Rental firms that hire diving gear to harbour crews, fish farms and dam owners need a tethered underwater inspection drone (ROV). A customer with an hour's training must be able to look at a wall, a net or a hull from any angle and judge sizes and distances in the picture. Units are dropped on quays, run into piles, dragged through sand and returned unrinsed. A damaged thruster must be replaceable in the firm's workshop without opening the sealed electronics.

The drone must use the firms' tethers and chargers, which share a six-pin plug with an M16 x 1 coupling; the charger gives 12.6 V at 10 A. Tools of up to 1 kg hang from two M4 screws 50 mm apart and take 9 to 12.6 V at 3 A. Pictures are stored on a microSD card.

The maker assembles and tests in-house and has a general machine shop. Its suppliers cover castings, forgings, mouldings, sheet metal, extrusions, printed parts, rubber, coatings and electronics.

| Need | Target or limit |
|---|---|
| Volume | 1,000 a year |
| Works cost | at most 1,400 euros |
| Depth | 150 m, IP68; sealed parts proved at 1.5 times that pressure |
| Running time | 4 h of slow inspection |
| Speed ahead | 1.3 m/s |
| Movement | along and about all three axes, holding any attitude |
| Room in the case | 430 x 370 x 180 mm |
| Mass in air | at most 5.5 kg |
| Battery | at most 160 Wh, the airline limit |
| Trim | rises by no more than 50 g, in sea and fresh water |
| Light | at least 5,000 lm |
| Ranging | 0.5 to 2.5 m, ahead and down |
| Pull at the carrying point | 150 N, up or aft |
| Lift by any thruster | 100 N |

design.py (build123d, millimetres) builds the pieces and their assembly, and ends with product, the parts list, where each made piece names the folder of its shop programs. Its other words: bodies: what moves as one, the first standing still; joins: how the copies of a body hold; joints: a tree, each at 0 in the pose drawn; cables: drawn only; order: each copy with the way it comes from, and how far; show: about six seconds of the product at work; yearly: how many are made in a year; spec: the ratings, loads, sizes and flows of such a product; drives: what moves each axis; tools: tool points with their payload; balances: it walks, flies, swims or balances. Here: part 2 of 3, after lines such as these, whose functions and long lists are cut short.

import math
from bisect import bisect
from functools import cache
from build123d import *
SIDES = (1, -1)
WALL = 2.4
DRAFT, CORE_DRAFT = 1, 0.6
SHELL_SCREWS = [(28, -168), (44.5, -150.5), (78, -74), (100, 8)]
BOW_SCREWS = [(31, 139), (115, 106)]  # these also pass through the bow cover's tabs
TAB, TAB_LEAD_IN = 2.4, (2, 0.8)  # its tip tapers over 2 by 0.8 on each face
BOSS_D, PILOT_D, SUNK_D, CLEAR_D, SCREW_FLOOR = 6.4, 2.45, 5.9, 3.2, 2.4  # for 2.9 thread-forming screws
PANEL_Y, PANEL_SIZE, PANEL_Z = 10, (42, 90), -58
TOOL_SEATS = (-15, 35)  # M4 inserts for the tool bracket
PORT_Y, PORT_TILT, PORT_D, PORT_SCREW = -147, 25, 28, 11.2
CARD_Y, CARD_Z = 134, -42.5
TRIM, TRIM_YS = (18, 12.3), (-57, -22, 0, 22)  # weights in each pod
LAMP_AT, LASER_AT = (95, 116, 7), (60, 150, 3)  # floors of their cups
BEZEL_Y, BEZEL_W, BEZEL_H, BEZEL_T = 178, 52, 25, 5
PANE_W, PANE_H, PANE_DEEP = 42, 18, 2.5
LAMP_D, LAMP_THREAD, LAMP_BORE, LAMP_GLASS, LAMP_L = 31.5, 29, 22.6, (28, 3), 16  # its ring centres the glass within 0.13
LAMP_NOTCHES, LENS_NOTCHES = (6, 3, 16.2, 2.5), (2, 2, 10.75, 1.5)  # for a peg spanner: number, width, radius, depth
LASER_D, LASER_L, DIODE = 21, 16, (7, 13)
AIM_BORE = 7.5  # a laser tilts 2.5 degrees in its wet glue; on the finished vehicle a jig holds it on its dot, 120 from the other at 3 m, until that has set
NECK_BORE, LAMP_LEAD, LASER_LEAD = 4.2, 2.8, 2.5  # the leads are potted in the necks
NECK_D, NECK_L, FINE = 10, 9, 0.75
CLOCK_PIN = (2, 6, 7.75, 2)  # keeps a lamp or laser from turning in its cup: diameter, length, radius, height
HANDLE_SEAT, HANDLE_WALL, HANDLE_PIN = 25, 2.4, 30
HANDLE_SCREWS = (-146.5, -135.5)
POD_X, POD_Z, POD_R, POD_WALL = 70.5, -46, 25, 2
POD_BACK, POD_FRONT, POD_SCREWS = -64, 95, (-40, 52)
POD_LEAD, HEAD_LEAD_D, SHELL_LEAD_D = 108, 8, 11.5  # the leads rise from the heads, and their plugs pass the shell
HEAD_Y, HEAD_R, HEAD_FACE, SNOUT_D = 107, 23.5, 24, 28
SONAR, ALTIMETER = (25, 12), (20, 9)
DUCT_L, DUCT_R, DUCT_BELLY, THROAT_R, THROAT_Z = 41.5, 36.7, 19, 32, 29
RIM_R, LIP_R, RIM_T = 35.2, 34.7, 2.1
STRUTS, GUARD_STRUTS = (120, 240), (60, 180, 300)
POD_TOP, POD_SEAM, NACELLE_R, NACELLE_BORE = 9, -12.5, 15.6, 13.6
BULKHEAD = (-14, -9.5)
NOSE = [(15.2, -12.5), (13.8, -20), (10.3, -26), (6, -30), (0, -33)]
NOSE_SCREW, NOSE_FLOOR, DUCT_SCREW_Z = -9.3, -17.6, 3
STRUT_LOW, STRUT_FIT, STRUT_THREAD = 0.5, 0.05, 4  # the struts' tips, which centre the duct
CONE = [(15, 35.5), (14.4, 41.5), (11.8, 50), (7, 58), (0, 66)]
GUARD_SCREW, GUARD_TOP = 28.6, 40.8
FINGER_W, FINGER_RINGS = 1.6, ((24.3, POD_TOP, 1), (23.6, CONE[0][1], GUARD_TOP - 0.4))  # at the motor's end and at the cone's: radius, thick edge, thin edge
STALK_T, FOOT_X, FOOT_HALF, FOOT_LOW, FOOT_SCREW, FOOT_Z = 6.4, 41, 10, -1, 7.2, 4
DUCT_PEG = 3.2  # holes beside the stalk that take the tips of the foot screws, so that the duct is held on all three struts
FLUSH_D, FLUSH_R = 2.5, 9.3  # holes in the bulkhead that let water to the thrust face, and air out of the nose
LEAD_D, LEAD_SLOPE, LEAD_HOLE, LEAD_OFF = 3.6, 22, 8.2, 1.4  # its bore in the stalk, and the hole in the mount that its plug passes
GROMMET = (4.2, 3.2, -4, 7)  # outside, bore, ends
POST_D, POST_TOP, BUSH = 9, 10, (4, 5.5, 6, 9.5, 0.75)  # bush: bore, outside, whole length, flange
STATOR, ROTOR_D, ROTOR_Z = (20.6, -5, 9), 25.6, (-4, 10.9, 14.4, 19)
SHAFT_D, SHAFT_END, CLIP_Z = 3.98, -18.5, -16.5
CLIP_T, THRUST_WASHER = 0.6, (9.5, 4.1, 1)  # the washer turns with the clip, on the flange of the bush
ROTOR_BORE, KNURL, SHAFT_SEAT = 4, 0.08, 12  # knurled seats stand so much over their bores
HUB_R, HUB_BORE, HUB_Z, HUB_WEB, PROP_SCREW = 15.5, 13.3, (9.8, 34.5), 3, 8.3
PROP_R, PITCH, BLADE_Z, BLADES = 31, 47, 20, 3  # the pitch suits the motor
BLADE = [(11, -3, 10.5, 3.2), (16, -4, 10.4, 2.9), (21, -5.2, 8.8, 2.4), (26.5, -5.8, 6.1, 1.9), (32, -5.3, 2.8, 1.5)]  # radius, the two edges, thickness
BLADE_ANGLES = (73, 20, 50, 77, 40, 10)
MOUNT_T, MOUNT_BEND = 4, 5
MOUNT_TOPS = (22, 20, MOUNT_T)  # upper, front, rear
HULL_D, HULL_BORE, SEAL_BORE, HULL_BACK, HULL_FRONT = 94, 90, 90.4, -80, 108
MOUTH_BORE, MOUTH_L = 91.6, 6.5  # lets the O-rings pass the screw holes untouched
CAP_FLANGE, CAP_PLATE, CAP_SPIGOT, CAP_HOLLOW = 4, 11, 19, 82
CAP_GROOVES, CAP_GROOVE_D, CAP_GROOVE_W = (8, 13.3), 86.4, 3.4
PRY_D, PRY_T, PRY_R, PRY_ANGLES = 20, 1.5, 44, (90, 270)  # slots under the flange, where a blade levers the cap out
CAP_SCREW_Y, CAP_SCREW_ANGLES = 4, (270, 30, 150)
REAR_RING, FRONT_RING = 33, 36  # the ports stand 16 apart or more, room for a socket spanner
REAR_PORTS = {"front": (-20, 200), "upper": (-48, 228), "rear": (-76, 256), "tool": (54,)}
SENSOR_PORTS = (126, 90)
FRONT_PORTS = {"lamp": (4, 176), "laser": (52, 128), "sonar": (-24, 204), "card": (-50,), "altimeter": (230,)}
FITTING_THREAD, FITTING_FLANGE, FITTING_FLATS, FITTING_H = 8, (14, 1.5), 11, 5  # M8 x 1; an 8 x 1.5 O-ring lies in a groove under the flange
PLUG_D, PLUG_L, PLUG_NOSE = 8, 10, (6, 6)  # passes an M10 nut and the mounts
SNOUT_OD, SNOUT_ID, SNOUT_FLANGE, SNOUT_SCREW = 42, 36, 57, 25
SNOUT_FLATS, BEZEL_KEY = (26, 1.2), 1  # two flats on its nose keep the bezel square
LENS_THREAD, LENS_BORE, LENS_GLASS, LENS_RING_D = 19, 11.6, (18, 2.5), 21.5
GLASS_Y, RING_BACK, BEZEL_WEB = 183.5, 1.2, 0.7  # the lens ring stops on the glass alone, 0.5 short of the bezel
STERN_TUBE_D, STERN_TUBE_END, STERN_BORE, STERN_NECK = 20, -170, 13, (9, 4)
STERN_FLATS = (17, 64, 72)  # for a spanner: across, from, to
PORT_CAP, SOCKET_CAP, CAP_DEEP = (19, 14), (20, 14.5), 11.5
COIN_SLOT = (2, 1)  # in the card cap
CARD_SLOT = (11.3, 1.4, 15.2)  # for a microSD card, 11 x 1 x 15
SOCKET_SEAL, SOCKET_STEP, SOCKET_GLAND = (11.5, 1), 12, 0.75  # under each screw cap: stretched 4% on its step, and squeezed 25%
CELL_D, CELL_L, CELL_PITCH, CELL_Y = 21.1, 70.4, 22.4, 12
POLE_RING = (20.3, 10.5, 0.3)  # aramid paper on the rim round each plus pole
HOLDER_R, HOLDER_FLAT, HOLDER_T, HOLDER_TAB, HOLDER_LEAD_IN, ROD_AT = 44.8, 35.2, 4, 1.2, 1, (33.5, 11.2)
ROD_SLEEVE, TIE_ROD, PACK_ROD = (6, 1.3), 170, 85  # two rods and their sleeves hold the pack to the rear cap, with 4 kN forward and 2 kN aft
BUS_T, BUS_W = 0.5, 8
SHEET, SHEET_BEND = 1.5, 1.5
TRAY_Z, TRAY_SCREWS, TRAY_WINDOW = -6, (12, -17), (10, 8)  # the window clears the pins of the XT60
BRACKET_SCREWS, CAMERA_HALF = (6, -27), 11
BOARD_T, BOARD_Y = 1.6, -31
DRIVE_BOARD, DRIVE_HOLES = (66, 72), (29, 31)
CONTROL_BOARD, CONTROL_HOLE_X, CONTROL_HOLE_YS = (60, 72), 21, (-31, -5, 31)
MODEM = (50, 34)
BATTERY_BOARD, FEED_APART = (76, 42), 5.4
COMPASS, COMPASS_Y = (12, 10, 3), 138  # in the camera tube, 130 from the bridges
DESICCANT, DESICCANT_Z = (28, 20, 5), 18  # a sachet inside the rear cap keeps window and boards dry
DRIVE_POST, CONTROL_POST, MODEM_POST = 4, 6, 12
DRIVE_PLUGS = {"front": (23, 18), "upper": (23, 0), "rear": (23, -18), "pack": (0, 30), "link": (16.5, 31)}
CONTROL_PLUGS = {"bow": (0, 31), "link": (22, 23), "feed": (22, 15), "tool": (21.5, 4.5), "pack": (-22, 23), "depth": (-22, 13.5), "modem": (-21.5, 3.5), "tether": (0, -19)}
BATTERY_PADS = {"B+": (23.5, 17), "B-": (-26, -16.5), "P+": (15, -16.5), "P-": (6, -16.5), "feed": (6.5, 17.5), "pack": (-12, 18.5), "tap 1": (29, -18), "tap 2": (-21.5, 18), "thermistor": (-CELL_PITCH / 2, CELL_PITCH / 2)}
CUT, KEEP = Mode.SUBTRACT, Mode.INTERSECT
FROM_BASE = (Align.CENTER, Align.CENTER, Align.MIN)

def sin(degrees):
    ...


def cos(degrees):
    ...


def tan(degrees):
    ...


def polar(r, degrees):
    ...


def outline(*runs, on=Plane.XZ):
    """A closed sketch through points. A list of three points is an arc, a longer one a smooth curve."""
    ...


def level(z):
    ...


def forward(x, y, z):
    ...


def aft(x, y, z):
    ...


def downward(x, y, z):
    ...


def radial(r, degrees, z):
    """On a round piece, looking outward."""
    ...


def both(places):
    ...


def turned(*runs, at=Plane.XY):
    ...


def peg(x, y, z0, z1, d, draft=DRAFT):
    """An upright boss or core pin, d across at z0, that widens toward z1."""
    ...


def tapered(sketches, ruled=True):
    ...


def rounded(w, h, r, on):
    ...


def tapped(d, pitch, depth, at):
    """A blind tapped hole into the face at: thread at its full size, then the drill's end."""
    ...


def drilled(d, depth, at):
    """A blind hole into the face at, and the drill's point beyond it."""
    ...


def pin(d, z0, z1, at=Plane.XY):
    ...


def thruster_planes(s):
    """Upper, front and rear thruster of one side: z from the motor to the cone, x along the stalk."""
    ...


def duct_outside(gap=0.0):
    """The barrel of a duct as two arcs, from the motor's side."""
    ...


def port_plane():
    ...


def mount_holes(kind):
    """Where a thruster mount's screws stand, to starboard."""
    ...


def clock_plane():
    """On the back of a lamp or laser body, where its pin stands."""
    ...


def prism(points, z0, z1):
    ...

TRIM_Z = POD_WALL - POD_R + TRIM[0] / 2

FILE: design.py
def make_pod_float():
    r, front, nest = POD_R - POD_WALL - 0.2, POD_FRONT - 6, TRIM[0] / 2 + 0.1
    with BuildPart() as foam:
        revolve(outline((0, front), (r - 1, front), (r, front - 1), [(r, POD_BACK), (r * cos(45), POD_BACK - r * sin(45)), (0, POD_BACK - r)], on=Plane.XY.rotated((0, 90, 0))), Axis.Y)
        add([turned((0, -30), (6.3, -30), (5.6, 0), (6.3, 30), (0, 30), at=Plane((0, y, 0))) for y in POD_SCREWS], mode=CUT)
        for y in TRIM_YS:
            extrude(outline((nest, -30), [(nest, TRIM_Z), (0, TRIM_Z + nest), (-nest, TRIM_Z)], (-nest, -30), on=Plane.XZ.offset(-y)), TRIM[1] / 2 + 0.1, both=True, mode=CUT)
    return foam.part


def make_trim_weight():
    with BuildPart() as weight:
        Cylinder(TRIM[0] / 2, TRIM[1])
    return weight.part


def head_profile():
    """A sonar head about z, from its middle: the spigot that the pod's halves trap, the ball, the snout."""
    back, neck = POD_FRONT - HEAD_Y, math.sqrt(HEAD_R**2 - (SNOUT_D / 2) ** 2)
    ball = [(HEAD_R, 0), polar(HEAD_R, 25), (SNOUT_D / 2, neck)]
    return [(14.5, back - 5), (15, back - 4.5), (15, back - POD_WALL - 0.1), (12, back - POD_WALL - 0.1), (12, back), (HEAD_R - 0.5, back), (HEAD_R, back + 0.5), ball, (SNOUT_D / 2, HEAD_FACE - 0.4), (SNOUT_D / 2 - 0.4, HEAD_FACE)]


def head_lead_plane():
    """On top of a head, where its leads leave."""
    return radial(HEAD_R, -90, POD_LEAD - HEAD_Y)


def make_sonar_head():
    floor = HEAD_FACE - SONAR[1]
    with BuildPart() as head:
        revolve(outline((3, POD_FRONT - HEAD_Y - 5), *head_profile(), (SONAR[0] / 2, HEAD_FACE), (SONAR[0] / 2, floor), (3, floor)), Axis.Z)
        add(drilled(HEAD_LEAD_D, HEAD_R, head_lead_plane()), mode=CUT)
    return head.part


def altimeter_plane():
    """The face of the sonar that looks down, in the head."""
    return radial(math.sqrt(HEAD_R**2 - (ALTIMETER[0] / 2) ** 2), 90, 0)


def make_twin_sonar_head():
    with BuildPart() as head:
        add(make_sonar_head())
        add([pin(ALTIMETER[0], -ALTIMETER[1], 5, altimeter_plane()), pin(4, -21, 0, altimeter_plane())], mode=CUT)
    return head.part


# ======== Thruster


def bore_at(z):
    """The duct's inner radius on the motor's side of its throat."""
    return RIM_R - RIM_T + (THROAT_R - RIM_R + RIM_T) * (z - 0.8) / (THROAT_Z - 0.8)


def duct_screw_planes():
    return [radial(RIM_R + 0.4, a, DUCT_SCREW_Z) for a in STRUTS]


def duct_blank():
    seat = CONE[0][1]
    with BuildPart() as duct:
        rim = [(RIM_R - RIM_T, 0.8), (RIM_R - RIM_T / 2, 0), (RIM_R, 0.8)]
        lip = [(LIP_R, DUCT_L - 0.8), (LIP_R - RIM_T / 2, DUCT_L), (LIP_R - RIM_T, DUCT_L - 0.8)]
        revolve(outline(rim, *duct_outside(), lip, (THROAT_R, THROAT_Z)), Axis.Z)
        lug = tapered([outline((33, -6.4 + t), (33, 6.4 - t), (GUARD_SCREW - 1.5, 2.7 - t), [(GUARD_SCREW - 2, 2.4 - t), (GUARD_SCREW - 3.1 + t, 0), (GUARD_SCREW - 2, -2.4 + t)], (GUARD_SCREW - 1.5, -2.7 + t), on=level(z)) for z, t in ((THROAT_Z, 0), (seat, 0.12))])
        with PolarLocations(0, 3, GUARD_STRUTS[0]):
            add(lug)
        add([pin(1.8, THROAT_Z - 1, seat + 1, Plane((*polar(GUARD_SCREW, a), 0))) for a in GUARD_STRUTS], mode=CUT)
        add(stalk_notch(), mode=CUT)
    return duct.part


def stalk_notch():
    return tapered([Face.make_rect(10, STALK_T + t, Plane((35, 0, z))) for z, t in ((-1, 0.6), (POD_TOP, 0.2))])


def foot_screw_planes(x):
    return [Plane((x, s * FOOT_SCREW, FOOT_Z), z_dir=(1, 0, 0)) for s in SIDES]


def make_duct():
    with BuildPart() as duct:
        add(duct_blank())
        add([turned((0, 1), (3.25, 1), (1.1, -1.15), (1.1, -4), (0, -4), at=at) for at in duct_screw_planes()], mode=CUT)
        add([pin(DUCT_PEG, -6, 1, at) for at in foot_screw_planes(DUCT_R)], mode=CUT)
    return duct.part


def lead_plane():
    """Where the motor's lead leaves the foot, looking along its bore."""
    return Plane((FOOT_X, 0, FOOT_Z + 0.6), x_dir=(0, 1, 0), z_dir=(cos(LEAD_SLOPE), 0, sin(LEAD_SLOPE)))


def strut(plan, deep, root, tip):
    """A strut along x: its half plan at the top, thinning downward, swept from root to tip."""
    taper = deep * tan(1.3)
    with BuildPart() as blade:
        loft([outline(*[(x, y - t) for x, y in plan], *[(x, t - y) for x, y in plan[::-1]], on=level(POD_TOP - z)) for z, t in ((0, 0), (deep, taper))])
        extrude(outline((10, POD_TOP + 1), (10, root[1]), root, tip, (45, tip[1]), (45, POD_TOP + 1)), 12, both=True, mode=KEEP)
    return blade.part


def housing_bore():
    return turned((0, BULKHEAD[1]), [(NACELLE_BORE - 1.3, BULKHEAD[1]), (NACELLE_BORE - 0.73, BULKHEAD[1] + 0.24), (NACELLE_BORE - 0.5, BULKHEAD[1] + 0.8)], (NACELLE_BORE, POD_TOP), (0, POD_TOP))


def strut_reach():
    """The cone of the duct's bore, which the struts' tips follow."""
    return turned((0, -10), (bore_at(-10) - STRUT_FIT, -10), (bore_at(POD_TOP + 1) - STRUT_FIT, POD_TOP + 1), (0, POD_TOP + 1))


def finger_ring(r, thick, thin):
    """Halves the gap between hub and duct to about 8, so that fingers stay off the blades."""
    w = FINGER_W / 2
    tip = w - abs(thick - thin) * tan(DRAFT)
    end = thin + math.copysign(tip, thick - thin)
    return turned((r - w, thick), (r + w, thick), [(r + tip, end), (r, thin), (r - tip, end)])


def housing_casting(stock=0.0):
    """The motor housing as cast, with stock on its foot."""
    with BuildPart() as thin:
        add(strut([(14, 1.3), (26, 1.3), (34, 5.2)], 18, (15, -8.6), (32.5, STRUT_LOW)))
        add(strut_reach(), mode=KEEP)
    with BuildPart() as housing:
        revolve(outline((0, BULKHEAD[0]), (12.9, BULKHEAD[0]), (13.2, POD_SEAM + 0.15), (NOSE[0][0], POD_SEAM + 0.15), (NACELLE_R, POD_TOP), (0, POD_TOP)), Axis.Z)
        add([thin.part.rotate(Axis.Z, a) for a in STRUTS])
        add(finger_ring(*FINGER_RINGS[0]))
        add(strut([(13.5, STALK_T / 2), (FOOT_X - 2, STALK_T / 2)], 23, (14.6, POD_SEAM + 0.3), (35.5, FOOT_LOW + 0.2)))
        loft([outline((24, 2.8 - t), (31 - t, 8.6 - t), (32.3 - t, 3 - t), (32.3 - t, t - 3), (31 - t, t - 8.6), (24, t - 2.8), on=level(POD_TOP - z)) for z, t in ((0, 0), (2.5, 0.1))])
        loft([Face.make_rect(4.5 + stock - t - bool(stock) * t, 2 * FOOT_HALF - 2 * t, Plane((FOOT_X - 2.25 + stock / 2 + t / 2 - bool(stock) * t / 2, 0, z))) for z, t in ((POD_TOP, 0), (FOOT_LOW, 0.25))])
        add(housing_bore(), mode=CUT)
        add(peg(0, 0, BULKHEAD[0], BULKHEAD[1], POST_D - 1.2, 3), mode=CUT)
    return housing.part


def strut_tips():
    return [radial(bore_at(DUCT_SCREW_Z) - STRUT_FIT, a, DUCT_SCREW_Z) for a in STRUTS]


def make_motor_housing():
    with BuildPart() as housing:
        add(housing_casting())
        add([pin(POST_D, BULKHEAD[0] - 1, BULKHEAD[1] + 1), pin(2, BULKHEAD[0] - 1, BULKHEAD[1] + 1, Plane((NOSE_SCREW, 0, 0)))], mode=CUT)
        add([tapped(2, 0.4, STRUT_THREAD, at) for at in strut_tips()], mode=CUT)
        add([pin(3, -5, 1, at) for at in foot_screw_planes(FOOT_X)], mode=CUT)
        add([pin(FLUSH_D, BULKHEAD[0] - 1, BULKHEAD[1] + 1, Plane((0, s * FLUSH_R, 0))) for s in SIDES], mode=CUT)
        add([pin(LEAD_D, -31.5, 2, lead_plane()), pin(GROMMET[0], GROMMET[2], 2, lead_plane())], mode=CUT)
    return housing.part


@cache
def nose_form():
    with BuildPart() as outside:
        revolve(outline((0, POD_SEAM), NOSE), Axis.Z)
        add(peg(NOSE_SCREW, 0, NOSE_FLOOR, -34, 4.3), mode=CUT)
    with BuildPart() as room:
        revolve(outline((0, POD_SEAM), [(13.3, POD_SEAM), (12, -19.3), (8.8, -24.7), (5, -28.3), (0, -30.7)]), Axis.Z)
        add(peg(NOSE_SCREW, 0, BULKHEAD[0], -34, 6.8), mode=CUT)
    return outside.part, room.part, [pin(2.3, NOSE_FLOOR - 1, POD_SEAM, Plane((NOSE_SCREW, 0, 0)))]


def make_motor_nose():
    outside, room, windows = nose_form()
    with BuildPart() as nose:
        add(outside)
        add([room, *windows], mode=CUT)
    return nose.part


def cone_hollow():
    return turned((0, CONE[0][1]), [(13.2, CONE[0][1]), (12.6, 41.3), (10.1, 49.3), (5.5, 57), (0, 63)])


def make_guard():
    base, foot = CONE[0][1], 3.25
    with BuildPart() as guard:
        revolve(outline((0, base), CONE), Axis.Z)
        arm = tapered([outline((13, 1.05 - t), (22, 1.05 - t), [(GUARD_SCREW - 1.6, 2.83 - t), (GUARD_SCREW + foot - t, 0), (GUARD_SCREW - 1.6, t - 2.83)], (22, t - 1.05), (13, t - 1.05), on=level(z)) for z, t in ((base, 0), (GUARD_TOP, 0.12))])
        with PolarLocations(0, 3, GUARD_STRUTS[0]):
            add(arm)
        add(finger_ring(*FINGER_RINGS[1]))
        add(cone_hollow(), mode=CUT)
        add([turned((0, base - 1), (1.2, base - 1), (1.2, base + 2), (2.2, base + 2), (2.28, GUARD_TOP + 1), (0, GUARD_TOP + 1), at=Plane((*polar(GUARD_SCREW, a), 0))) for a in GUARD_STRUTS], mode=CUT)
    return guard.part


def blade_line(row, hand, y):
    """Height of a blade's middle surface, a helix of the propeller's pitch."""
    return BLADE_Z + hand * y * PITCH / (2 * math.pi * max(row[0], HUB_R))


def propeller_casting(hand, stock=0.0):
    sections = []
    for row in BLADE:
        r, y0, y1, thick = row
        side = lambda way: [(y, blade_line(row, hand, y) + way * t / 2) for y, t in ((y0, 1.2), ((y0 + y1) / 2, thick), (y1, 1.2))][::way]
        sections.append(outline(side(1), side(-1), on=Plane.YZ.offset(r)))
    web = ROTOR_Z[2]
    with BuildPart() as propeller:
        with PolarLocations(0, BLADES):
            add(tapered(sections, False))
        add(pin(2 * PROP_R, 0, 40), mode=KEEP)
        add(pin(2 * HUB_R, *HUB_Z))
        add([pin(2 * HUB_BORE, 0, web), pin(2 * HUB_BORE, web + HUB_WEB, 40), pin(POST_D - 2 * stock, 0, 40)], mode=CUT)
    return propeller.part


def make_propeller(hand):
    with BuildPart() as propeller:
        add(propeller_casting(hand))
        with PolarLocations(PROP_SCREW, 2):
            Cylinder(1.35, 30, align=FROM_BASE, mode=CUT)
    return propeller.part


def make_right_propeller():
    return make_propeller(1)


def make_left_propeller():
    return make_propeller(-1)


def post_profile():
    """The tube that carries the stator and the bushes: knurled, and pressed into the bulkhead up to its collar."""
    press, slip, collar = (POST_D + KNURL) / 2, POST_D / 2 - 0.02, POST_D / 2 + 1
    return [(press - 0.3, BULKHEAD[0]), (press, BULKHEAD[0] + 0.6), (press, BULKHEAD[1]), (collar, BULKHEAD[1]), (collar, STATOR[1]), (slip, STATOR[1]), (slip, POST_TOP - 0.4), (slip - 0.4, POST_TOP)]


def make_stator_post():
    r = BUSH[1] / 2
    with BuildPart() as post:
        revolve(outline((r + 0.3, BULKHEAD[0]), *post_profile(), (r + 0.3, POST_TOP), (r, POST_TOP - 0.3), (r, BULKHEAD[0] + 0.3)), Axis.Z)
    return post.part


def make_shaft():
    r, seat, top = SHAFT_D / 2, (ROTOR_BORE + KNURL) / 2, ROTOR_Z[3]
    with BuildPart() as shaft:  # the groove takes a DIN 6799 3.2 clip; the rotor's seat is knurled
        revolve(outline((0, SHAFT_END), (r - 0.3, SHAFT_END), (r, SHAFT_END + 0.3), (r, CLIP_Z - 0.05), (1.6, CLIP_Z - 0.05), (1.6, CLIP_Z + CLIP_T), (r, CLIP_Z + CLIP_T), (r, SHAFT_SEAT), (seat, SHAFT_SEAT), (seat, top - 0.6), (r - 0.3, top), (0, top)), Axis.Z)
    return shaft.part


# ======== Bent sheet. A piece is its flat base, that base's holes, and its flanges.


def flange_plane(flange, t, r):
    """Where a flange's flat begins: x along it, z through the sheet."""
    way, angle = flange["way"], flange["angle"]
    up = math.copysign(1, angle)
    centre, reach = (t + r, t + r) if up > 0 else (-r, r)
    return Plane((flange["at"] + way * reach * sin(abs(angle)), 0, centre - up * reach * cos(angle)), x_dir=(way * cos(angle), 0, sin(angle)), z_dir=(-way * sin(angle), 0, cos(angle)))


def flat(points, holes):
    """A flat outline and its holes; a third number on a corner is its radius, a fourth on a hole draws it out along y."""
    face = outline(*[p[:2] for p in points], on=Plane.XY)
    for x, y, *r in points:
        if r:
            face = face.fillet_2d(r[0], [min(face.vertices(), key=lambda v: math.hypot(v.X - x, v.Y - y))])
    slotted = lambda x, y, d, long: outline(*[[(x + s * d / 2, y + s * long / 2), (x, y + s * (long + d) / 2), (x - s * d / 2, y + s * long / 2)] for s in SIDES], on=Plane.XY).outer_wire()
    return Face(face.outer_wire(), [slotted(x, y, d, *long) if long else Wire.make_circle(d / 2, Plane((x, y, 0))) for x, y, d, *long in holes])


def make_bent(sheet, t, r):
    points, holes, flanges = sheet
    with BuildPart() as piece:
        extrude(flat(points, holes), t, dir=(0, 0, 1))
        for f in flanges:
            at, way, (y0, y1) = flange_plane(f, t, r), f["way"], f["span"]
            hinge = Axis((f["at"], 0, t + r if f["angle"] > 0 else -r), (0, -way * math.copysign(1, f["angle"]), 0))
            revolve(outline((y0, 0), (y1, 0), (y1, t), (y0, t), on=Plane.YZ.offset(f["at"])), hinge, abs(f["angle"]))
            extrude(at * flat([(u, way * v, *c) for u, v, *c in f["outline"]], [(u, way * v, d) for u, v, d in f["holes"]]), t, dir=at.z_dir)
    return piece.part


def mount_plane(s, kind):
    """On the foot of the upper (0), front (1) or rear (2) thruster: z into the body, x uphill."""
    at = thruster_planes(s)[kind]
    return Plane(at.from_local_coords((FOOT_X, 0, FOOT_Z)), x_dir=Vector(0, 0, 1) - at.x_dir * at.x_dir.Z, z_dir=at.x_dir)


def mount_sheet(s, kind):
    """A strip from a thruster's foot, bent level to lie on a pedestal of a shell."""
    at, thruster = mount_plane(s, kind), thruster_planes(s)[kind]
    angle = math.degrees(math.acos(-at.z_dir.Z))
    setback = (MOUNT_T + MOUNT_BEND) * tan(angle / 2)
    top = (MOUNT_TOPS[kind] - at.origin.Z) / at.x_dir.Z - setback
    local = lambda y, z: tuple(at.to_local_coords(thruster.from_local_coords((FOOT_X, y, z))))[:2]
    holes = [(*local(y, FOOT_Z), 3.4) for y in (-FOOT_SCREW, FOOT_SCREW)]
    holes.append((*local(0, FOOT_Z + LEAD_OFF), LEAD_HOLE) if kind else (0, 0, LEAD_HOLE, 2 * LEAD_OFF))  # a slot, so that one upper mount serves both sides
    if kind < 2:
        low, span, long = (-11, -5.2)[kind], (-12, 12), 24.5
        base = [(low, -12, 2), (top, -12), (top, 12), (low, 12, 2)]
        leg, screws = [(0, -12), (long, -12, 3), (long, 12, 3), (0, 12)], [(4, 0, CLEAR_D), (long - 4, 0, CLEAR_D), (long / 2, 0, 4)]  # the last drains the pedestal
    else:
        out = math.copysign(1, s * at.y_dir.X)
        span = tuple(sorted((-10.5 * out, 21 * out)))
        base = [(-2.5, -10.5 * out, 2), (top, -10.5 * out), (top, 21 * out), (4, 21 * out, 2), (-7.5, 9.5 * out, 3), (-7.5, 2 * out, 3)]
        leg, screws = [(0, -10.5 * out), (2.5, -10.5 * out, 1), (4, out, 2), (20.5, 9.5 * out, 3), (20.5, 21 * out, 3), (0, 21 * out)], [(u, 15 * out, CLEAR_D) for u in (4.5, 16)]
    return base, holes, [dict(at=top, way=1, angle=angle, span=span, outline=leg, holes=screws)]


def make_upper_mount():
    return make_bent(mount_sheet(1, 0), MOUNT_T, MOUNT_BEND)


def make_front_mount():
    return make_bent(mount_sheet(1, 1), MOUNT_T, MOUNT_BEND)


def make_starboard_rear_mount():
    return make_bent(mount_sheet(1, 2), MOUNT_T, MOUNT_BEND)


def make_port_rear_mount():
    return make_bent(mount_sheet(-1, 2), MOUNT_T, MOUNT_BEND)


# ======== Pressure hull. Round pieces lie about z.


def hull_profile():
    long, r, seal, mouth = HULL_FRONT - HULL_BACK, HULL_D / 2, SEAL_BORE / 2, MOUTH_BORE / 2
    end = [(HULL_BORE / 2, CAP_SPIGOT + 2), (seal, CAP_SPIGOT + 1), (seal, MOUTH_L + 1.3), (mouth, MOUTH_L), (mouth, 0.3), (mouth + 0.3, 0), (r - 0.2, 0), (r, 0.2)]
    return end + [(x, long - z) for x, z in end[::-1]]


def hull_screw_planes():
    """On the tube, whose y points down."""
    return [radial(HULL_D / 2, -a, z) for z in (CAP_SCREW_Y, HULL_FRONT - HULL_BACK - CAP_SCREW_Y) for a in CAP_SCREW_ANGLES]


def make_hull_tube():
    with BuildPart() as tube:
        revolve(outline(*hull_profile()), Axis.Z)
        add([pin(3.2, -4, 1, at) for at in hull_screw_planes()], mode=CUT)
    return tube.part


def cap_profile(grooves=True):
    """A cap's outside, from its outer face at z = 0 down to the end of its spigot."""
    r, seal, mouth, end = HULL_D / 2, SEAL_BORE / 2 - 0.05, MOUTH_BORE / 2 - 0.05, -CAP_FLANGE - CAP_SPIGOT
    steps = [p for z in CAP_GROOVES for p in ((seal, -CAP_FLANGE - z), (CAP_GROOVE_D / 2, -CAP_FLANGE - z), (CAP_GROOVE_D / 2, -CAP_FLANGE - z - CAP_GROOVE_W), (seal, -CAP_FLANGE - z - CAP_GROOVE_W))]
    return [(r - 1.5, 0), (r, -1.5), (r, -CAP_FLANGE), (mouth, -CAP_FLANGE), (mouth, 0.2 - CAP_FLANGE - MOUTH_L), (seal, -0.4 - CAP_FLANGE - MOUTH_L), *(steps if grooves else []), (seal, end + 1), (seal - 0.5, end)]


def cap_hollow():
    return [(CAP_HOLLOW / 2 + 0.5, -CAP_FLANGE - CAP_SPIGOT), (CAP_HOLLOW / 2, -CAP_FLANGE - CAP_SPIGOT + 0.5), (CAP_HOLLOW / 2, -CAP_PLATE)]


def cap_holes(front):
    """A cap's threads: place, size, pitch, and depth if blind. The front cap's y points down."""
    up = -1 if front else 1
    inner = lambda x, z: downward(x, up * z, -CAP_PLATE)
    holes = [(radial(MOUTH_BORE / 2 - 0.05, up * a, -CAP_FLANGE - CAP_SCREW_Y), 3, 0.5, 7.8) for a in CAP_SCREW_ANGLES]
    if front:
        holes += [(Plane((*polar(FRONT_RING, -a), 0)), FITTING_THREAD, 1, None) for angles in FRONT_PORTS.values() for a in angles]
        holes += [(Plane((*polar(SNOUT_SCREW, a), 0)), 3, 0.5, 6.8) for a in range(45, 360, 90)]
    else:
        holes += [(Plane((*polar(REAR_RING, a), 0)), FITTING_THREAD, 1, None) for angles in [*REAR_PORTS.values(), SENSOR_PORTS] for a in angles]
        holes += [(inner(x, z), 3, 0.5, 6.5) for x, z in both([ROD_AT])]
    return holes + [(inner(x, z), 3, 0.5, 5.5) for x, z in both([BRACKET_SCREWS if front else TRAY_SCREWS])]


def cap_bore(front):
    """The seal bore for the camera tube or the stern tube."""
    r = SNOUT_OD / 2
    return [(r, -CAP_PLATE), (r, -1), (r + 0.4, 0)] if front else [(7, -5), (8, -5), (8, -0.8), (8.3, 0)]


def make_cap(front):
    threaded = [] if front else [(7, -CAP_PLATE)]  # M14 x 1
    with BuildPart() as cap:
        revolve(outline(*cap_profile(), *cap_hollow(), *threaded, *cap_bore(front)), Axis.Z)
        add([tapped(d, pitch, depth, at) if depth else pin(d, -CAP_PLATE - 0.01, 1, at) for at, d, pitch, depth in cap_holes(front)], mode=CUT)
        add([pin(PRY_D, -CAP_FLANGE, PRY_T - CAP_FLANGE, Plane((*polar(PRY_R + PRY_D / 2, a), 0))) for a in PRY_ANGLES], mode=CUT)
    return cap.part


def make_front_cap():
    return make_cap(True)


def make_rear_cap():
    return make_cap(False)


SNOUT_Y, STERN_TUBE_Y = HULL_FRONT + CAP_FLANGE, HULL_BACK - CAP_FLANGE


def snout_profile(grooves=True):
    """The camera tube from its spigot to the glass, z = 0 on the cap."""
    r, fit, nose, glass = SNOUT_OD / 2, SNOUT_OD / 2 - 0.04, BEZEL_Y - SNOUT_Y, GLASS_Y - SNOUT_Y
    groove = [(fit, -4.8), (r - 1.2, -4.8), (r - 1.2, -2.7), (fit, -2.7)] if grooves else []
    return [(fit - 0.4, -7), (fit, -6.2), *groove, (fit, 0), (SNOUT_FLANGE / 2, 0), (SNOUT_FLANGE / 2, 4), (r, 4), (r, nose - 14), (15, nose), (LENS_THREAD / 2, nose), (LENS_THREAD / 2, glass - 1.6), (LENS_THREAD / 2 - 0.5, glass - 1.15), (6.75, glass - 1.15), (6.75, glass)]


def snout_bore():
    nose, glass = BEZEL_Y - SNOUT_Y, GLASS_Y - SNOUT_Y
    return [(SNOUT_ID / 2 + 0.3, -7), (SNOUT_ID / 2, -6.7), (SNOUT_ID / 2, nose - 14), (13, nose - 3.5), (LENS_BORE / 2, nose - 3.5), (LENS_BORE / 2, glass)]


def flats(across, z0, z1):
    """What two flats take off a round piece."""
    return [prism([(s * across / 2, -20), (s * 30, -20), (s * 30, 20), (s * across / 2, 20)], z0, z1) for s in SIDES]


def make_camera_tube():
    with BuildPart() as tube:
        revolve(outline(*snout_profile(), *snout_bore()[::-1]), Axis.Z)
        with PolarLocations(SNOUT_SCREW, 4, 45):
            Cylinder(1.7, 4, align=FROM_BASE, mode=CUT)
        add(flats(SNOUT_FLATS[0], BEZEL_Y - SNOUT_Y - SNOUT_FLATS[1], GLASS_Y - SNOUT_Y), mode=CUT)
    return tube.part


def stern_profile(grooves=True):
    """The tube that leads the tether's wires to the rear cap, z = 0 on the cap."""
    long, r = STERN_TUBE_Y - STERN_TUBE_END, STERN_TUBE_D / 2
    groove = [(7.96, -3.6), (6.8, -3.6), (6.8, -1.5), (7.96, -1.5)] if grooves else []
    relief = [(7, -6.4), (6.3, -6.4), (6.3, -4.8)] if grooves else [(7, -4.8)]
    return [(6.3, -CAP_PLATE), (7, -CAP_PLATE + 0.7), *relief, (7.66, -4.8), (7.96, -4.3), *groove, (7.96, 0), (r, 0), (r, long - 0.4), (r - 0.4, long)]


def make_stern_tube():
    long = STERN_TUBE_Y - STERN_TUBE_END
    with BuildPart() as tube:  # M14 x 1 at both ends
        revolve(outline(*stern_profile(), (7, long), (7, long - 9.5), (STERN_BORE / 2, long - 9.5), (STERN_BORE / 2, STERN_NECK[1]), (STERN_NECK[0] / 2, STERN_NECK[1]), (STERN_NECK[0] / 2, -CAP_PLATE)), Axis.Z)
        add(flats(*STERN_FLATS), mode=CUT)
    return tube.part


def make_bezel():
    with BuildPart() as bezel:
        with BuildSketch(level(-BEZEL_KEY)):
            RectangleRounded(BEZEL_W, BEZEL_H, 1)
        extrude(amount=BEZEL_KEY + BEZEL_T)
        with BuildSketch():
            Rectangle(SNOUT_FLATS[0] + 0.1, BEZEL_H + 2)
        extrude(amount=-BEZEL_KEY, mode=CUT)
        with BuildSketch(level(BEZEL_T - PANE_DEEP)):
            RectangleRounded(PANE_W, PANE_H, 1.5)
        extrude(amount=PANE_DEEP, taper=-45, mode=CUT)
        add([pin(LENS_THREAD + 0.2, -1, 6), pin(LENS_RING_D + 0.5, BEZEL_WEB, 6)], mode=CUT)
    return bezel.part


def ring_profile(outer, thread, long, lip, window):
    """A screwed ring that holds a glass under its lip, from z = 0 at its back."""
    return [(outer / 2 - 0.2, 0), (outer / 2, 0.2), (outer / 2, long - 0.6), (outer / 2 - 0.6, long)], [(window / 2, long), (window / 2, long - lip), ((thread - FINE) / 2, long - lip)]


def make_ring(outer, thread, long, lip, window, threaded, notches):
    outside, inside = ring_profile(outer, thread, long, lip, window)
    with BuildPart() as ring:
        revolve(outline(*outside, *inside, ((thread - FINE) / 2, threaded), (thread / 2, threaded), (thread / 2, 0)), Axis.Z)
        count, wide, radius, deep = notches
        with Locations((0, 0, long - deep)), PolarLocations(radius, count):
            Cylinder(wide / 2, deep, align=FROM_BASE, mode=CUT)
    return ring.part


LENS_RING = (LENS_RING_D, LENS_THREAD, GLASS_Y + LENS_GLASS[1] + 0.9 - BEZEL_Y - RING_BACK, 0.9, 14.5, 3.6, LENS_NOTCHES)
LAMP_RING = (LAMP_D, LAMP_THREAD, 11, 1, 25, 6.2, LAMP_NOTCHES)


def make_lens_ring():
    return make_ring(*LENS_RING)


def make_lamp_ring():
    return make_ring(*LAMP_RING)


def neck():
    """The threaded neck that a nut holds to the bow cover."""
    r = NECK_D / 2
    return [(r - 0.7, -NECK_L), (r, -NECK_L + 0.7), (r, 0)]


CLOCK_DEEP = CLOCK_PIN[1] - CLOCK_PIN[3] + 1

def lamp_profile(grooves=True):
    r, thread = LAMP_D / 2, LAMP_THREAD / 2
    relief = [(thread - 0.55, 8.6), (thread - 0.55, 10.1), (thread, 10.1)] if grooves else [(thread, 8.6)]
    return [*neck(), (r - 0.4, 0), (r, 0.4), (r, 8.6), *relief, (thread, LAMP_L - 1.65), (thread - 0.5, LAMP_L - 1.15), (12.25, LAMP_L - 1.15), (12.25, LAMP_L)]


LED_Z = 7.5


def make_lamp_body():
    with BuildPart() as lamp:
        revolve(outline((NECK_BORE / 2, -NECK_L), *lamp_profile(), (LAMP_BORE / 2, LAMP_L), (LAMP_BORE / 2, LED_Z), (NECK_BORE / 2, LED_Z)), Axis.Z)
        add(drilled(CLOCK_PIN[0], CLOCK_DEEP, clock_plane()), mode=CUT)
    return lamp.part


def laser_profile():
    r = LASER_D / 2
    return [*neck(), (r - 0.4, 0), (r, 0.4), (r, LASER_L - 0.4), (r - 0.4, LASER_L)]


def make_laser_body():
    with BuildPart() as laser:
        revolve(outline((NECK_BORE / 2, -NECK_L), *laser_profile(), (AIM_BORE / 2, LASER_L), (AIM_BORE / 2, LASER_L - DIODE[1]), (NECK_BORE / 2, LASER_L - DIODE[1])), Axis.Z)
        add(drilled(CLOCK_PIN[0], CLOCK_DEEP, clock_plane()), mode=CUT)
    return laser.part


def port_cap_profile():
    r, long = PORT_CAP[0] / 2, PORT_CAP[1]
    return [(r - 0.3, 0), (r, 0.3), (r, long - 2.4), (r - 2.4, long)]


def socket_cap_profile():
    r, long = SOCKET_CAP[0] / 2, SOCKET_CAP[1]
    return [(r - 0.3, 0), (r, 0.3), (r, long - 0.8), (r - 0.8, long), (4.5, long), (4.5, long + 1.1), (4.1, long + 1.5)]


def make_screw_cap(profile):
    with BuildPart() as cap:  # M16 x 1
        revolve(outline(*profile, (0, profile[-1][1]), (0, CAP_DEEP), (7.5, CAP_DEEP), (7.5, 9), (8, 9), (8, 0)), Axis.Z)
    return cap.part


def make_port_cap():
    return make_screw_cap(port_cap_profile())


def make_card_cap():
    with BuildPart() as cap:
        add(make_port_cap())
        with BuildSketch(level(PORT_CAP[1])):
            Rectangle(PORT_CAP[0], COIN_SLOT[0])
        extrude(amount=-COIN_SLOT[1], mode=CUT)
    return cap.part


def make_socket_cap():
    return make_screw_cap(socket_cap_profile())


# ======== Battery, tray and boards

CELL_GRID = [(i * CELL_PITCH, j * CELL_PITCH) for j in (-1, 0, 1) for i in (-1, 0, 1)]
CELL_GAPS = [(i * CELL_PITCH / 2, j * CELL_PITCH / 2) for j in SIDES for i in SIDES]
ROD_HOLES = both([ROD_AT]) + both([(ROD_AT[0], -ROD_AT[1])])


def holder_plate():
    with BuildPart() as plate:
        with BuildSketch():
            Rectangle(2 * ROD_AT[0] + 9, 2 * HOLDER_FLAT)
        extrude(amount=-HOLDER_T, taper=1)
    return plate.part


def make_cell_holder():
    """Holds the ends of nine 21700 cells, which stop against four tabs at z = 0."""
    with BuildPart() as holder:
        add(holder_plate())
        r, lead = HOLDER_R, HOLDER_LEAD_IN
        revolve(outline((0, 0), (r - lead, 0), (r, -lead), (r - 0.04, lead - HOLDER_T), (r - lead, -HOLDER_T), (0, -HOLDER_T)), Axis.Z, mode=KEEP)
        add([peg(x, y, 0, -HOLDER_T - 1, CELL_D + 0.2) for x, y in CELL_GRID], mode=CUT)
        add([tapered([rounded(w, w, 1.5, Plane((x, y, z))) for z, w in ((0, 11.6), (HOLDER_TAB, 11.4))]) for x, y in CELL_GAPS])
        add([peg(x, y, HOLDER_TAB, 0, 6.4, 3) for x, y in ROD_HOLES])
        add([peg(x, y, HOLDER_TAB + 1, -HOLDER_T - 1, 5) for x, y in CELL_GAPS] + [peg(x, y, HOLDER_TAB + 1, -HOLDER_T - 1, 3.3) for x, y in ROD_HOLES], mode=CUT)
    return holder.part


SLEEVE_L = CELL_Y - HOLDER_TAB - SHEET - STERN_TUBE_Y - CAP_PLATE


def make_rod_sleeve():
    """Stands between the rear cap and an ear of the tray."""
    d, wall = ROD_SLEEVE
    with BuildPart() as sleeve:
        with BuildSketch():
            Circle(d / 2)
            Circle(d / 2 - wall, mode=CUT)
        extrude(amount=SLEEVE_L)
    return sleeve.part


def bus_sketch(rows):
    """A strip that joins one row of three cells, or a ladder that joins two."""
    with BuildSketch() as bus:
        RectangleRounded(2 * CELL_PITCH + BUS_W, (rows - 1) * CELL_PITCH + BUS_W, 1)
        if rows > 1:
            with GridLocations(CELL_PITCH, 0, 2, 1):
                RectangleRounded(CELL_PITCH - BUS_W, CELL_PITCH - BUS_W, 1, mode=CUT)
    return bus.sketch


def make_bus(rows):
    with BuildPart() as bus:
        extrude(bus_sketch(rows), BUS_T)
    return bus.part


def make_bus_strip():
    return make_bus(1)


def make_bus_ladder():
    return make_bus(2)


def corners(half):
    return [(i * half[0], j * half[1]) for i in SIDES for j in SIDES]


CONTROL_HOLES = both([(CONTROL_HOLE_X, y) for y in CONTROL_HOLE_YS])
MODEM_HOLES = both([(CONTROL_HOLE_X, y) for y in CONTROL_HOLE_YS[:2]])
MODEM_Y = sum(CONTROL_HOLE_YS[:2]) / 2


def tray_sheet():
    """x forward, y to port, z = 0 under the sheet: a foot for the rear cap, and two ears that hang on the battery's rods."""
    turn = SHEET + SHEET_BEND
    back, front, foot, ear = STERN_TUBE_Y + CAP_PLATE + turn, CELL_Y - HOLDER_TAB - turn, 19, (ROD_AT[0] - 4.5, ROD_AT[0] + 4.5)
    half = [(back, foot), (back + 1, foot), (back + 1, 35, 2), (back + 14, 35), (back + 18, ear[1]), (front, ear[1]), (front, ear[0]), (front - 0.5, ear[0])]
    holes = [(BOARD_Y + y, x, 4.2) for x, y in corners(DRIVE_HOLES) + CONTROL_HOLES] + [(BOARD_Y + DRIVE_PLUGS["pack"][1], 0, *TRAY_WINDOW)]
    down, up = TRAY_Z - SHEET_BEND - TRAY_SCREWS[1], ROD_AT[1] - TRAY_Z - turn
    flanges = [dict(at=back, way=-1, angle=-90, span=(-foot, foot), outline=[(0, -foot), (down + 4.5, -foot + 2, 2), (down + 4.5, foot - 2, 2), (0, foot)], holes=[(down, s * TRAY_SCREWS[0], 3.4) for s in SIDES])]
    for s in SIDES:
        a, b = sorted((s * ear[0], s * ear[1]))
        flanges.append(dict(at=front, way=1, angle=90, span=(a, b), outline=[(0, a), (up + 4.5, a, 2), (up + 4.5, b, 2), (0, b)], holes=[(up, s * ROD_AT[0], 3.4)]))
    return half + [(x, -y, *r) for x, y, *r in half[::-1]], holes, flanges


def make_tray():
    return make_bent(tray_sheet(), SHEET, SHEET_BEND)


CAMERA_Y, ENCODER_Y = (150, 163), (112, 143)  # their cases, from back to front
CAMERA_SCREWS, ENCODER_SCREWS, ENCODER_H = (153, 160), (116, 139), 9


def bracket_sheet():
    """The same way round: a strip in the camera tube, with a foot on the front cap."""
    back, half = SNOUT_Y - CAP_PLATE + SHEET_BEND, 10
    down = -CAMERA_HALF - SHEET - SHEET_BEND - BRACKET_SCREWS[1]
    base = [(back, -half), (CAMERA_Y[1], -half, 2), (CAMERA_Y[1], half, 2), (back, half)]
    foot = dict(at=back, way=-1, angle=-90, span=(-half, half), outline=[(0, -half), (down + 4, -half, 2), (down + 4, half, 2), (0, half)], holes=[(down, s * BRACKET_SCREWS[0], 3.4) for s in SIDES])
    return base, [(y, 0, 2.4) for y in CAMERA_SCREWS + ENCODER_SCREWS], [foot]


def make_camera_bracket():
    return make_bent(bracket_sheet(), SHEET, SHEET_BEND)


def make_board(size, holes, leads, lead_d):
    """A bare board with its screw holes, and the holes of its thickest leads."""
    with BuildPart() as board:
        with BuildSketch():
            RectangleRounded(*size, 2)
            with Locations(*holes):
                Circle(1.6, mode=CUT)
            with Locations(*leads):
                Circle(lead_d / 2, mode=CUT)
        extrude(amount=BOARD_T)
    return board.part


def make_drive_board():
    return make_board(DRIVE_BOARD, corners(DRIVE_HOLES), both([(3.6, -DRIVE_PLUGS["pack"][1])]), 4.5)  # XT60


def make_control_board():
    return make_board(CONTROL_BOARD, CONTROL_HOLES, [(0, CONTROL_PLUGS["tether"][1] + 4.8)], 3)  # peg of a Micro-Fit 3.0 socket


def make_battery_board():
    heavy = [BATTERY_PADS[name] for name in ("B+", "B-", "P+", "P-")] + [(BATTERY_PADS["feed"][0] + s * FEED_APART / 2, BATTERY_PADS["feed"][1]) for s in SIDES]
    return make_board(BATTERY_BOARD, ROD_HOLES, [(x, -z) for x, z in heavy], 3)


# ======== Bought parts


def hexagon(flats, z0, z1):
    return Solid.extrude(outline(*[polar(flats / 2 / cos(30), a) for a in range(0, 360, 60)], on=level(z0)), (0, 0, z1 - z0))


def make_turned(*profile):
    with BuildPart() as part:
        revolve(outline(*profile), Axis.Z)
    return part.part


@cache
def make_screw(kind, d, long):
    """Socket cap, button, countersunk or thread-forming pan head."""
    r, tip = d / 2, [(0, -long), (0.38 * d, -long), (d / 2, 0.12 * d - long)]
    if kind == "cap":
        head, high = {2: 1.9, 2.5: 2.25, 3: 2.75}[d], d
        shape = [*tip, (r, 0), (head, 0), (head, 0.9 * d), (head - 0.08 * d, d)]
    elif kind == "button":
        head, high = 0.95 * d, 0.55 * d
        shape = [*tip, (r, 0), (head, 0), [(head, 0.25), (0.72 * d, 0.36 * d), (0.38 * d, high)]]
    elif kind == "sunk":
        head, high = 1.12 * d, 0
        shape = [*tip, (r, r - head), (head, 0)]
    else:
        head, high = 0.95 * d, 0.83 * d
        shape = [(0, -long), (0.1 * d, -long), (r, 0.8 * d - long), (r, 0), (head, 0), (head, 0.48 * d), (0.63 * d, high)]
    with BuildPart() as screw:
        revolve(outline(*shape, (0, high)), Axis.Z)
        add(hexagon(0.62 * d, high - 0.4 * d, high + 1), mode=CUT)
    return screw.part


def make_nut(d, flats, high):
    with BuildPart() as nut:
        add(hexagon(flats, 0, high))
        revolve(outline((d / 2, 0), (flats / 2, 0), (flats * 0.59, flats * 0.055), (flats * 0.59, high - flats * 0.055), (flats / 2, high), (d / 2, high)), Axis.Z, mode=KEEP)
    return nut.part


def make_sleeve(outer, inner, z0, z1):
    return make_turned((inner / 2, z0), (outer / 2, z0), (outer / 2, z1), (inner / 2, z1))


def make_o_ring(bore, cord):
    with BuildPart() as ring:
        Torus((bore + cord) / 2, cord / 2)
    return ring.part


def make_clip():
    with BuildPart() as clip:
        with BuildSketch():
            Circle(3.5)
            Circle(1.6, mode=CUT)
            Polygon((0, -1.45), (1, -1.45), (4, -1.5), (4, 1.5), (1, 1.45), (0, 1.45), align=None, mode=CUT)
        extrude(amount=CLIP_T)
    return clip.part


def make_bush():
    bore, outer, long, flange, t = BUSH
    return make_turned((bore / 2 + 0.015, t), (flange / 2, t), (flange / 2, 0), (outer / 2, 0), (outer / 2, t - long), (bore / 2 + 0.015, t - long))


def make_stator():
    """Twelve wound teeth, potted."""
    d, z0, z1 = STATOR
    with BuildPart() as stator:
        revolve(outline((POST_D / 2, z0), (d / 2 - 1.5, z0), (d / 2, z0 + 1.5), (d / 2, z1 - 1.5), (d / 2 - 1.5, z1), (POST_D / 2, z1)), Axis.Z)
        with PolarLocations(d / 2, 12):
            Box(1.6, 1, 40, mode=CUT)
    return stator.part


def make_rotor():
    """An iron bell with fourteen coated magnets."""
    low, under, top, hub = ROTOR_Z
    r, magnets = ROTOR_D / 2, STATOR[0] / 2 + 0.3
    with BuildPart() as rotor:
        revolve(outline((magnets, low), (r, low), (r, top), (POST_D / 2 - 0.02, top), (POST_D / 2 - 0.02, hub), (ROTOR_BORE / 2, hub), (ROTOR_BORE / 2, under), (magnets, under)), Axis.Z)
        with Locations((0, 0, low)), PolarLocations(magnets, 14):
            Box(2, 0.8, STATOR[2] - low, align=FROM_BASE, mode=CUT)
        with PolarLocations(PROP_SCREW, 2):
            Cylinder(1.25, 30, align=FROM_BASE, mode=CUT)
    return rotor.part


def make_fitting(nose=0, socket=False):
    """A sealed fitting that screws through a cap: thread, flange and hexagon, then a nose or the bore for a plug."""
    with BuildPart() as fitting:
        add(hexagon(FITTING_FLATS, 0, FITTING_H))
        add([pin(FITTING_THREAD, -CAP_PLATE, FITTING_H + nose), pin(FITTING_FLANGE[0], 0, FITTING_FLANGE[1])])
        if socket:
            add(pin(PLUG_NOSE[0], FITTING_H - PLUG_NOSE[1] - 1.5, FITTING_H), mode=CUT)
    return fitting.part


def make_plug():
    """Moulded on its lead; a knurled sleeve screws it into its keyed socket."""
    r, nose, long = PLUG_D / 2, PLUG_NOSE[0] / 2, PLUG_NOSE[1]
    return make_turned((0, -long), (nose - 0.4, -long), (nose, 0.4 - long), (nose, 0), (r, 0), (r, PLUG_L - 3), (r - 1.5, PLUG_L), (0, PLUG_L))


def make_block(w, long, high):
    with BuildPart() as block:
        Box(w, long, high, align=FROM_BASE)
    return block.part


def socket_nose(z):
    """M16 x 1 for a cap, the step for its O-ring, and the face that it stops on."""
    end, step = z + CAP_DEEP, SOCKET_STEP / 2
    return [(8, z), (8, z + 7.5), (7.2, z + 7.5), (7.2, end - SOCKET_GLAND), (step, end - SOCKET_GLAND), (step, end), (5.5, end), (5.5, z + 4), (0, z + 4)]


def make_tether_socket():
    with BuildPart() as socket:
        revolve(outline((0, -7.5), (7, -7.5), (7, 0), (7.5, 0), (7.5, 6), *socket_nose(6)), Axis.Z)
        add(hexagon(17, 0, 5))
    return socket.part


def make_tool_socket():
    with BuildPart() as socket:
        revolve(outline((0, -9), (4, -9), (5.5, -6), (5.5, 0), (PORT_D / 2, 0), (PORT_D / 2, 2), (7.5, 2), (7.5, 5.5), *socket_nose(5.5)), Axis.Z)
        with PolarLocations(PORT_SCREW, 2):
            Cylinder(1.2, 6, mode=CUT)
    return socket.part


def make_card_socket():
    with BuildPart() as socket:
        revolve(outline((0, -9.5), (6, -9.5), (6, 0), (9.5, 0), (9.5, 2), (7.5, 2), (7.5, 4), *socket_nose(4)), Axis.Z)
        with BuildSketch(level(4 + CAP_DEEP)):
            Rectangle(*CARD_SLOT[:2])
        extrude(amount=-CARD_SLOT[2], mode=CUT)
    return socket.part


def make_disc(d, t):
    return make_turned((0, 0), (d / 2, 0), (d / 2, t), (0, t))


def make_transducer(size):
    """A potted unit, with room for its glue."""
    return make_disc(size[0] - 0.1, -size[1])


def make_reflector():
    r = LAMP_BORE / 2 - 0.1
    return make_turned((4.2, LED_Z + 1.5), (6, LED_Z + 1.5), (r, LAMP_L - 1.8), (r, LAMP_L), (r - 0.4, LAMP_L))


def make_cell():
    r, rim = CELL_D / 2, CELL_L - POLE_RING[2]
    return make_turned((0, 0), (r - 0.4, 0), (r, 0.4), (r, rim - 0.4), (r - 0.4, rim), (6.5, rim), (6.5, CELL_L - 0.8), (5, CELL_L - 0.8), (4.6, CELL_L), (0, CELL_L))


def make_module(half, high, ends, screws, lens=False):
    """A cased module on the camera bracket, in the vehicle's frame."""
    with BuildPart() as module:
        with Locations((0, sum(ends) / 2, -CAMERA_HALF)):
            Box(2 * half, ends[1] - ends[0], high, align=FROM_BASE)
        if lens:
            tip = GLASS_Y - 0.3
            add(turned((0, ends[1]), (8, ends[1]), (8, ends[1] + 8), (5.5, ends[1] + 8), [(5.5, tip - 1.2), (3, tip - 0.3), (0, tip)], at=forward(0, 0, 0)))
        add([pin(2, -1, 4.5, Plane((0, y, -CAMERA_HALF))) for y in screws], mode=CUT)
    return module.part


def make_modem():
    with BuildPart() as modem:
        with BuildSketch():
            RectangleRounded(*MODEM, 2)
            with Locations(*[(x, y - MODEM_Y) for x, y in MODEM_HOLES]):
                Circle(1.6, mode=CUT)
        extrude(amount=BOARD_T)
        with Locations((0, -5, BOARD_T)):
            Box(20, 18, 2.5, align=FROM_BASE)
        with Locations((-9, 11, BOARD_T), (9, 11, BOARD_T)):
            Box(11, 9, 5, align=FROM_BASE)
    return modem.part


def make_spacer():
    with BuildPart() as spacer:
        add([hexagon(5, 0, MODEM_POST), pin(3, -6, 0)])
        add(pin(3, MODEM_POST - 6, MODEM_POST), mode=CUT)
    return spacer.part


# ======== Where the copies stand, in the vehicle's frame

THRUSTER_NAMES = [f"{kind} {side}" for side in ("starboard", "port") for kind in ("upper", "front", "rear")]
THRUSTERS = [at for s in SIDES for at in thruster_planes(s)]
ROTORS = [at.location * Rot(0, 0, a) for at, a in zip(THRUSTERS, BLADE_ANGLES)]
RIGHT_HANDED, LEFT_HANDED = (0, 2, 4), (1, 3, 5)
MOUNTS = [mount_plane(s, kind) for s in SIDES for kind in range(3)]
REAR_CAP, FRONT_CAP, HULL = aft(0, STERN_TUBE_Y, 0), forward(0, SNOUT_Y, 0), forward(0, HULL_BACK, 0)
LAMPS, LASERS = [forward(*p) for p in both([LAMP_AT])], [forward(*p) for p in both([LASER_AT])]
PODS, HEADS = [Pos(s * POD_X, 0, POD_Z) for s in SIDES], [forward(s * POD_X, HEAD_Y, POD_Z) for s in SIDES]
CARD, SOCKET = downward(0, CARD_Y, CARD_Z + 3), aft(0, STERN_TUBE_END, 0)
CAPS = [port_plane().offset(5.5), CARD.offset(4), SOCKET.offset(6)]
CELL_END, TRAY_TOP = CELL_Y + CELL_L, TRAY_Z + SHEET
CONTROL_Z, DRIVE_Z = TRAY_Z + CONTROL_POST, TRAY_TOP - DRIVE_POST
MODEM_Z, BATTERY_BOARD_Y = CONTROL_Z + BOARD_T + MODEM_POST, CELL_END + HOLDER_TAB + 2.4
REAR_ANGLES, FRONT_ANGLES = ([a for angles in ports.values() for a in angles] for ports in (REAR_PORTS, FRONT_PORTS))
REAR_SOCKETS = [REAR_CAP.location * Pos(*polar(REAR_RING, a)) for a in REAR_ANGLES]
FRONT_SOCKETS = [FRONT_CAP.location * Pos(*polar(FRONT_RING, -a)) for a in FRONT_ANGLES]
CELLS = [forward(x, CELL_Y, z) if z else aft(x, CELL_END, z) for x, z in CELL_GRID]
ROD_END = BATTERY_BOARD_Y + BOARD_T + 3.9
THERMISTOR = Plane((0, CELL_Y + CELL_L / 2, 0), x_dir=(1, 0, 1), z_dir=(-1, 0, 1)).offset(CELL_D / 2)  # on the middle cell


def placed(at):
    return at.location if isinstance(at, Plane) else at


def on(parents, *children):
    """Every child place on every parent."""
    return [placed(p) * placed(c) for p in (parents if isinstance(parents, list) else [parents]) for c in children or [Pos()]]


def lift(z):
    return Pos(0, 0, z)


def along_ship(z):
    return Plane((0, 0, z), x_dir=(0, 1, 0), z_dir=(0, 0, 1))


def level_mount_screws(kind):
    z = MOUNT_TOPS[kind]
    return [downward(x, y, z - MOUNT_T) if kind < 2 else Pos(x, y, z) for x, y in both(mount_holes(kind))]


def ring_places(cap):
    return on(cap, *[lift(-CAP_FLANGE - z - CAP_GROOVE_W / 2) for z in CAP_GROOVES])


HERE = [Pos()]
PLACES = {
    "Lower shell": HERE, "Upper shell": HERE, "Bow cover": HERE, "Handle": HERE, "Handle lid": HERE, "Upper float": HERE, "Lower float": HERE, "Bow float": HERE, "Stern float": HERE,
    "Shell screw": [downward(x, y, -SCREW_FLOOR) for x, y in both(SHELL_SCREWS)],
    "Bow screw": [downward(x, y, -SCREW_FLOOR - TAB) for x, y in both(BOW_SCREWS)],
    "Bow insert": [downward(x, y, 0) for x, y in both(BOW_SCREWS)],
    "Handle screw": [downward(0, y, HANDLE_SEAT - WALL - 0.6) for y in HANDLE_SCREWS],
    "Tool insert": [downward(0, y, PANEL_Z) for y in TOOL_SEATS],
    "Pod top": PODS, "Pod bottom": PODS, "Pod float": PODS, "Trim weight": on(PODS, *[forward(0, y, TRIM_Z) for y in TRIM_YS]),
    "Pod screw": on(PODS, *[downward(0, y, -POD_WALL) for y in POD_SCREWS]),
    "Sonar head": HEADS[:1], "Twin sonar head": HEADS[1:], "Sonar": on(HEADS, lift(HEAD_FACE)), "Altimeter": on(HEADS[1], altimeter_plane()),
    "Duct": THRUSTERS, "Motor housing": THRUSTERS, "Motor nose": THRUSTERS, "Guard": THRUSTERS, "Stator post": THRUSTERS, "Stator": THRUSTERS,
    "Bush": on(THRUSTERS, lift(POST_TOP), downward(0, 0, BULKHEAD[0])),
    "Rotor": ROTORS, "Shaft": ROTORS, "Clip": on(ROTORS, lift(CLIP_Z)), "Thrust washer": on(ROTORS, lift(CLIP_Z + CLIP_T)),
    "Right propeller": [ROTORS[k] for k in RIGHT_HANDED], "Left propeller": [ROTORS[k] for k in LEFT_HANDED],
    "Propeller screw": on(ROTORS, *[Pos(s * PROP_SCREW, 0, ROTOR_Z[2] + HUB_WEB) for s in SIDES]),
    "Nose screw": on(THRUSTERS, downward(NOSE_SCREW, 0, NOSE_FLOOR)),
    "Duct screw": on(THRUSTERS, *duct_screw_planes()),
    "Guard screw": on(THRUSTERS, *[Pos(*polar(GUARD_SCREW, a), CONE[0][1] + 2) for a in GUARD_STRUTS]),
    "Foot screw": on(THRUSTERS, *foot_screw_planes(FOOT_X + MOUNT_T)),
    "Lead grommet": on(THRUSTERS, lead_plane()),
    "Upper mount": MOUNTS[0::3], "Front mount": MOUNTS[1::3], "Starboard rear mount": [MOUNTS[2]], "Port rear mount": [MOUNTS[5]],
    "Mount screw": [at for kind in range(3) for at in level_mount_screws(kind)],
    "Hull tube": [HULL], "Rear cap": [REAR_CAP], "Front cap": [FRONT_CAP], "Cap seal": ring_places(REAR_CAP) + ring_places(FRONT_CAP),
    "Cap screw": on(HULL, *[at for k, at in enumerate(hull_screw_planes()) if k % 3]),
    "Keel screw": on(HULL, *[at.offset(2) for at in hull_screw_planes()[::3]]),
    "Stern tube": [REAR_CAP], "Stern seal": on(REAR_CAP, lift(-2.55)), "Tether socket": [SOCKET], "Socket cap": CAPS[2:],
    "Motor feedthrough": REAR_SOCKETS, "Stern plug": on(REAR_SOCKETS, lift(FITTING_H)),
    "Depth sensor": on(REAR_CAP, Pos(*polar(REAR_RING, SENSOR_PORTS[0]))), "Vent plug": on(REAR_CAP, Pos(*polar(REAR_RING, SENSOR_PORTS[1]))),
    "Desiccant": [forward(0, STERN_TUBE_Y + CAP_PLATE, DESICCANT_Z)],
    "Bow feedthrough": FRONT_SOCKETS, "Bow plug": on(FRONT_SOCKETS, lift(FITTING_H)),
    "Camera tube": [FRONT_CAP], "Camera tube seal": on(FRONT_CAP, lift(-3.75)),
    "Camera tube screw": on(FRONT_CAP, *[Pos(*polar(SNOUT_SCREW, a), 4) for a in range(45, 360, 90)]),
    "Bezel": [forward(0, BEZEL_Y, 0)], "Lens ring": [forward(0, BEZEL_Y + RING_BACK, 0)], "Window": [forward(0, GLASS_Y, 0)], "Window seal": [forward(0, GLASS_Y - 0.575, 0)],
    "Camera bracket": [along_ship(-CAMERA_HALF - SHEET)], "Camera": HERE, "Encoder": HERE, "Compass": [Pos(0, COMPASS_Y, ENCODER_H - CAMERA_HALF)],
    "Module screw": [downward(0, y, -CAMERA_HALF - SHEET) for y in CAMERA_SCREWS + ENCODER_SCREWS],
    "Bracket screw": [aft(x, SNOUT_Y - CAP_PLATE - SHEET, z) for x, z in both([BRACKET_SCREWS])],
    "Lamp body": LAMPS, "Lamp ring": on(LAMPS, lift(LAMP_L + LAMP_GLASS[1] + LAMP_RING[3] - LAMP_RING[2])), "Lamp glass": on(LAMPS, lift(LAMP_L)),
    "Lamp seal": on(LAMPS, lift(LAMP_L - 0.575)), "LED": on(LAMPS, lift(LED_Z)), "Reflector": LAMPS, "Lamp potting": LAMPS, "Lamp nut": on(LAMPS, downward(0, 0, -WALL)),
    "Laser body": LASERS, "Laser potting": LASERS, "Laser": on(LASERS, lift(LASER_L)), "Laser nut": on(LASERS, downward(0, 0, -WALL)),
    "Clocking pin": on(LAMPS + LASERS, clock_plane().offset(CLOCK_PIN[3])),
